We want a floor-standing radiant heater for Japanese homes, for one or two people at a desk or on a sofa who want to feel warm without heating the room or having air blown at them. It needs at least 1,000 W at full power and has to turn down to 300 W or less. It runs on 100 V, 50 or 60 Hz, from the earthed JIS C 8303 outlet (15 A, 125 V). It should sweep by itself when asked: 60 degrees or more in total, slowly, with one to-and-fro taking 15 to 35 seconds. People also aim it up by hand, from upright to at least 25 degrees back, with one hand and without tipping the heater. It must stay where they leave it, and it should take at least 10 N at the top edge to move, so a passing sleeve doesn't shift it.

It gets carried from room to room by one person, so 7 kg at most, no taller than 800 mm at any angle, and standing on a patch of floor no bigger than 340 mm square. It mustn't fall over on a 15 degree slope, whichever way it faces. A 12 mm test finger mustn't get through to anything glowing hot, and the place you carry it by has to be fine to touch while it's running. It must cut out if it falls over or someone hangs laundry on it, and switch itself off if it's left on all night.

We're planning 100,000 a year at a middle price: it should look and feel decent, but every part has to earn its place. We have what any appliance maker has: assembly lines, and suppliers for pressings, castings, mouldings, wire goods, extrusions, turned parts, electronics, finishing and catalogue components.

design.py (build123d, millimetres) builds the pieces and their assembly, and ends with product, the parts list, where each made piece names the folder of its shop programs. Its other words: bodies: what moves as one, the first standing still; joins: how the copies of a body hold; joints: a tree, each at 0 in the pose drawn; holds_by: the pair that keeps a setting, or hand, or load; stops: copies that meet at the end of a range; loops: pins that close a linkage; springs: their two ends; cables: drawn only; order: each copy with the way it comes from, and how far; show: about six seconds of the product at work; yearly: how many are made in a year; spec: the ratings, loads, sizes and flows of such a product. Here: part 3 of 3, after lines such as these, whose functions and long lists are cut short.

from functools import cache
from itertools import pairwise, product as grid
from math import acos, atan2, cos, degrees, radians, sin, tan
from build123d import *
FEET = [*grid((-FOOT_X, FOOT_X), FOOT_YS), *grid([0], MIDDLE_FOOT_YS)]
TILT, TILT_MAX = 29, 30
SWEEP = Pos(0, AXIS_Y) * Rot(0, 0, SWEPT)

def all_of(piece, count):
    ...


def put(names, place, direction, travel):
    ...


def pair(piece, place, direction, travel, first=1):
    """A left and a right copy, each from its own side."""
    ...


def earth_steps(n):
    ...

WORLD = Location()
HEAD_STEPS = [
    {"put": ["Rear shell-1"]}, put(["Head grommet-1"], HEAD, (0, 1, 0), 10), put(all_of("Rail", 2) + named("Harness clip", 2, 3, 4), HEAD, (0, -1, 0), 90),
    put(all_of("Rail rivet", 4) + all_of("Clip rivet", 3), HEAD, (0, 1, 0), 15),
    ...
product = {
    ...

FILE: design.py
    "order": [
        {"put": ["Base cover-1"]}, put(["Thrust washer-1"], WORLD, (0, 0, 1), 10), put(["Turntable-1"], WORLD, (0, 0, 1), 55), put(["Retainer-1"], WORLD, (0, 0, -1), 70),
        put(all_of("Retainer screw", 2), WORLD, (0, 0, -1), 75),
        {"group": "post", "steps": [
            {"put": ["Post-1"]}, put(["Friction washer-1"], SWEEP, (1, 0, 0), 10), put(["Pivot spacer-1"], SWEEP, (-1, 0, 0), 10), put(["Column grommet-1", "Fused terminal block-1", "Tip-over switch-1"], SWEEP, (0, 1, 0), 45),
            put(["Block screw-1", *all_of("Switch screw", 2)], SWEEP, (0, 1, 0), 50), *earth_steps(1)[:3]]},
        put(["@post"], WORLD, (0, 0, 1), 20), put(all_of("Post screw", 4), WORLD, (0, 0, -1), 90),
        put(["Motor-1", "Motor shaft-1"], WORLD, (0, 0, -1), 80), put(["Lead clip-1", "Crank-1"], WORLD, (0, 0, -1), 65), put(all_of("Motor screw", 2), WORLD, (0, 0, -1), 65),
        put(["Crank screw-1", "Link-1"], WORLD, (0, 0, -1), 50), put(all_of("Link washer", 2), WORLD, (0, 0, -1), 40), put(all_of("Link screw", 2), WORLD, (0, 0, -1), 50),
        {"group": "tray", "steps": [{"put": ["Base tray-1"]}, put(["Ballast-1"], WORLD, (0, 0, 1), 65), put(all_of("Ballast screw", 2), WORLD, (0, 0, 1), 20),
                                    put(all_of("Foot", len(FEET)), WORLD, (0, 0, -1), 20)]},
        put(["@tray"], WORLD, (0, 0, -1), 65), put(all_of("Base screw", 4), WORLD, (0, 0, -1), 75),
        put(["Column front-1"], SWEEP, (0, -1, 0), 70), {"group": "head", "steps": HEAD_STEPS}, put(["@head"], SWEEP, (0, -1, 0), 80),
        put(all_of("Pivot nut", 2), SWEEP, (0, 1, 0), 40), *[put([name], SWEEP, (1, 0, 0), 10) for name in ("Pivot washer-1", *all_of("Disc spring", 4))],
        *pair("Pivot bolt", SWEEP, (1, 0, 0), 30), put(all_of("Stop nut", 2), SWEEP, (0, 1, 0), 40), *pair("Stop screw", SWEEP, (1, 0, 0), 15),
        put(all_of("Balance spring", 2), SWEEP, (0, 1, 0), 30),
        # The head and the cord are wired from behind.
        put(["Harness clip-1", "Cord clamp-1"], SWEEP, (0, 1, 0), 45), put(["Clip screw-1", *all_of("Clamp screw", 2)], SWEEP, (0, 1, 0), 50), *earth_steps(1)[3:],
        {"group": "rear", "steps": [{"put": ["Column rear-1"]}, put(["Cord guard-1"], SWEEP, (0, 1, 0), 15)]},
        put(["@rear"], SWEEP, (0, 1, 0), 70), put(all_of("Column screw", 2), SWEEP, (0, 1, 0), 60),
        put(["Plug-1"], WORLD, (0, 0, 1), 20),  # it comes moulded on the cord, which is led through the column's rear before it is wired
    ],
    "show": [
        {"light": True, "seconds": 0.5}, {"move": {"power": 150}, "seconds": 1}, {"move": {"tilt": -TILT}, "seconds": 1.2},
        {"move": {"crank": 360}, "seconds": 3.5, "steady": True}, {"move": {"tilt": 0}, "seconds": 1},
    ],
    "spec": {"volts": 100, "watts": 1100, "hot": {"Element-1": 600, "Element-2": 600}, "grams": 6300,
             "work": [{"drive": "crank", "by": "motor", "out": "sweep", "travel": 70, "newtons": 520, "rated": 700}]},
}
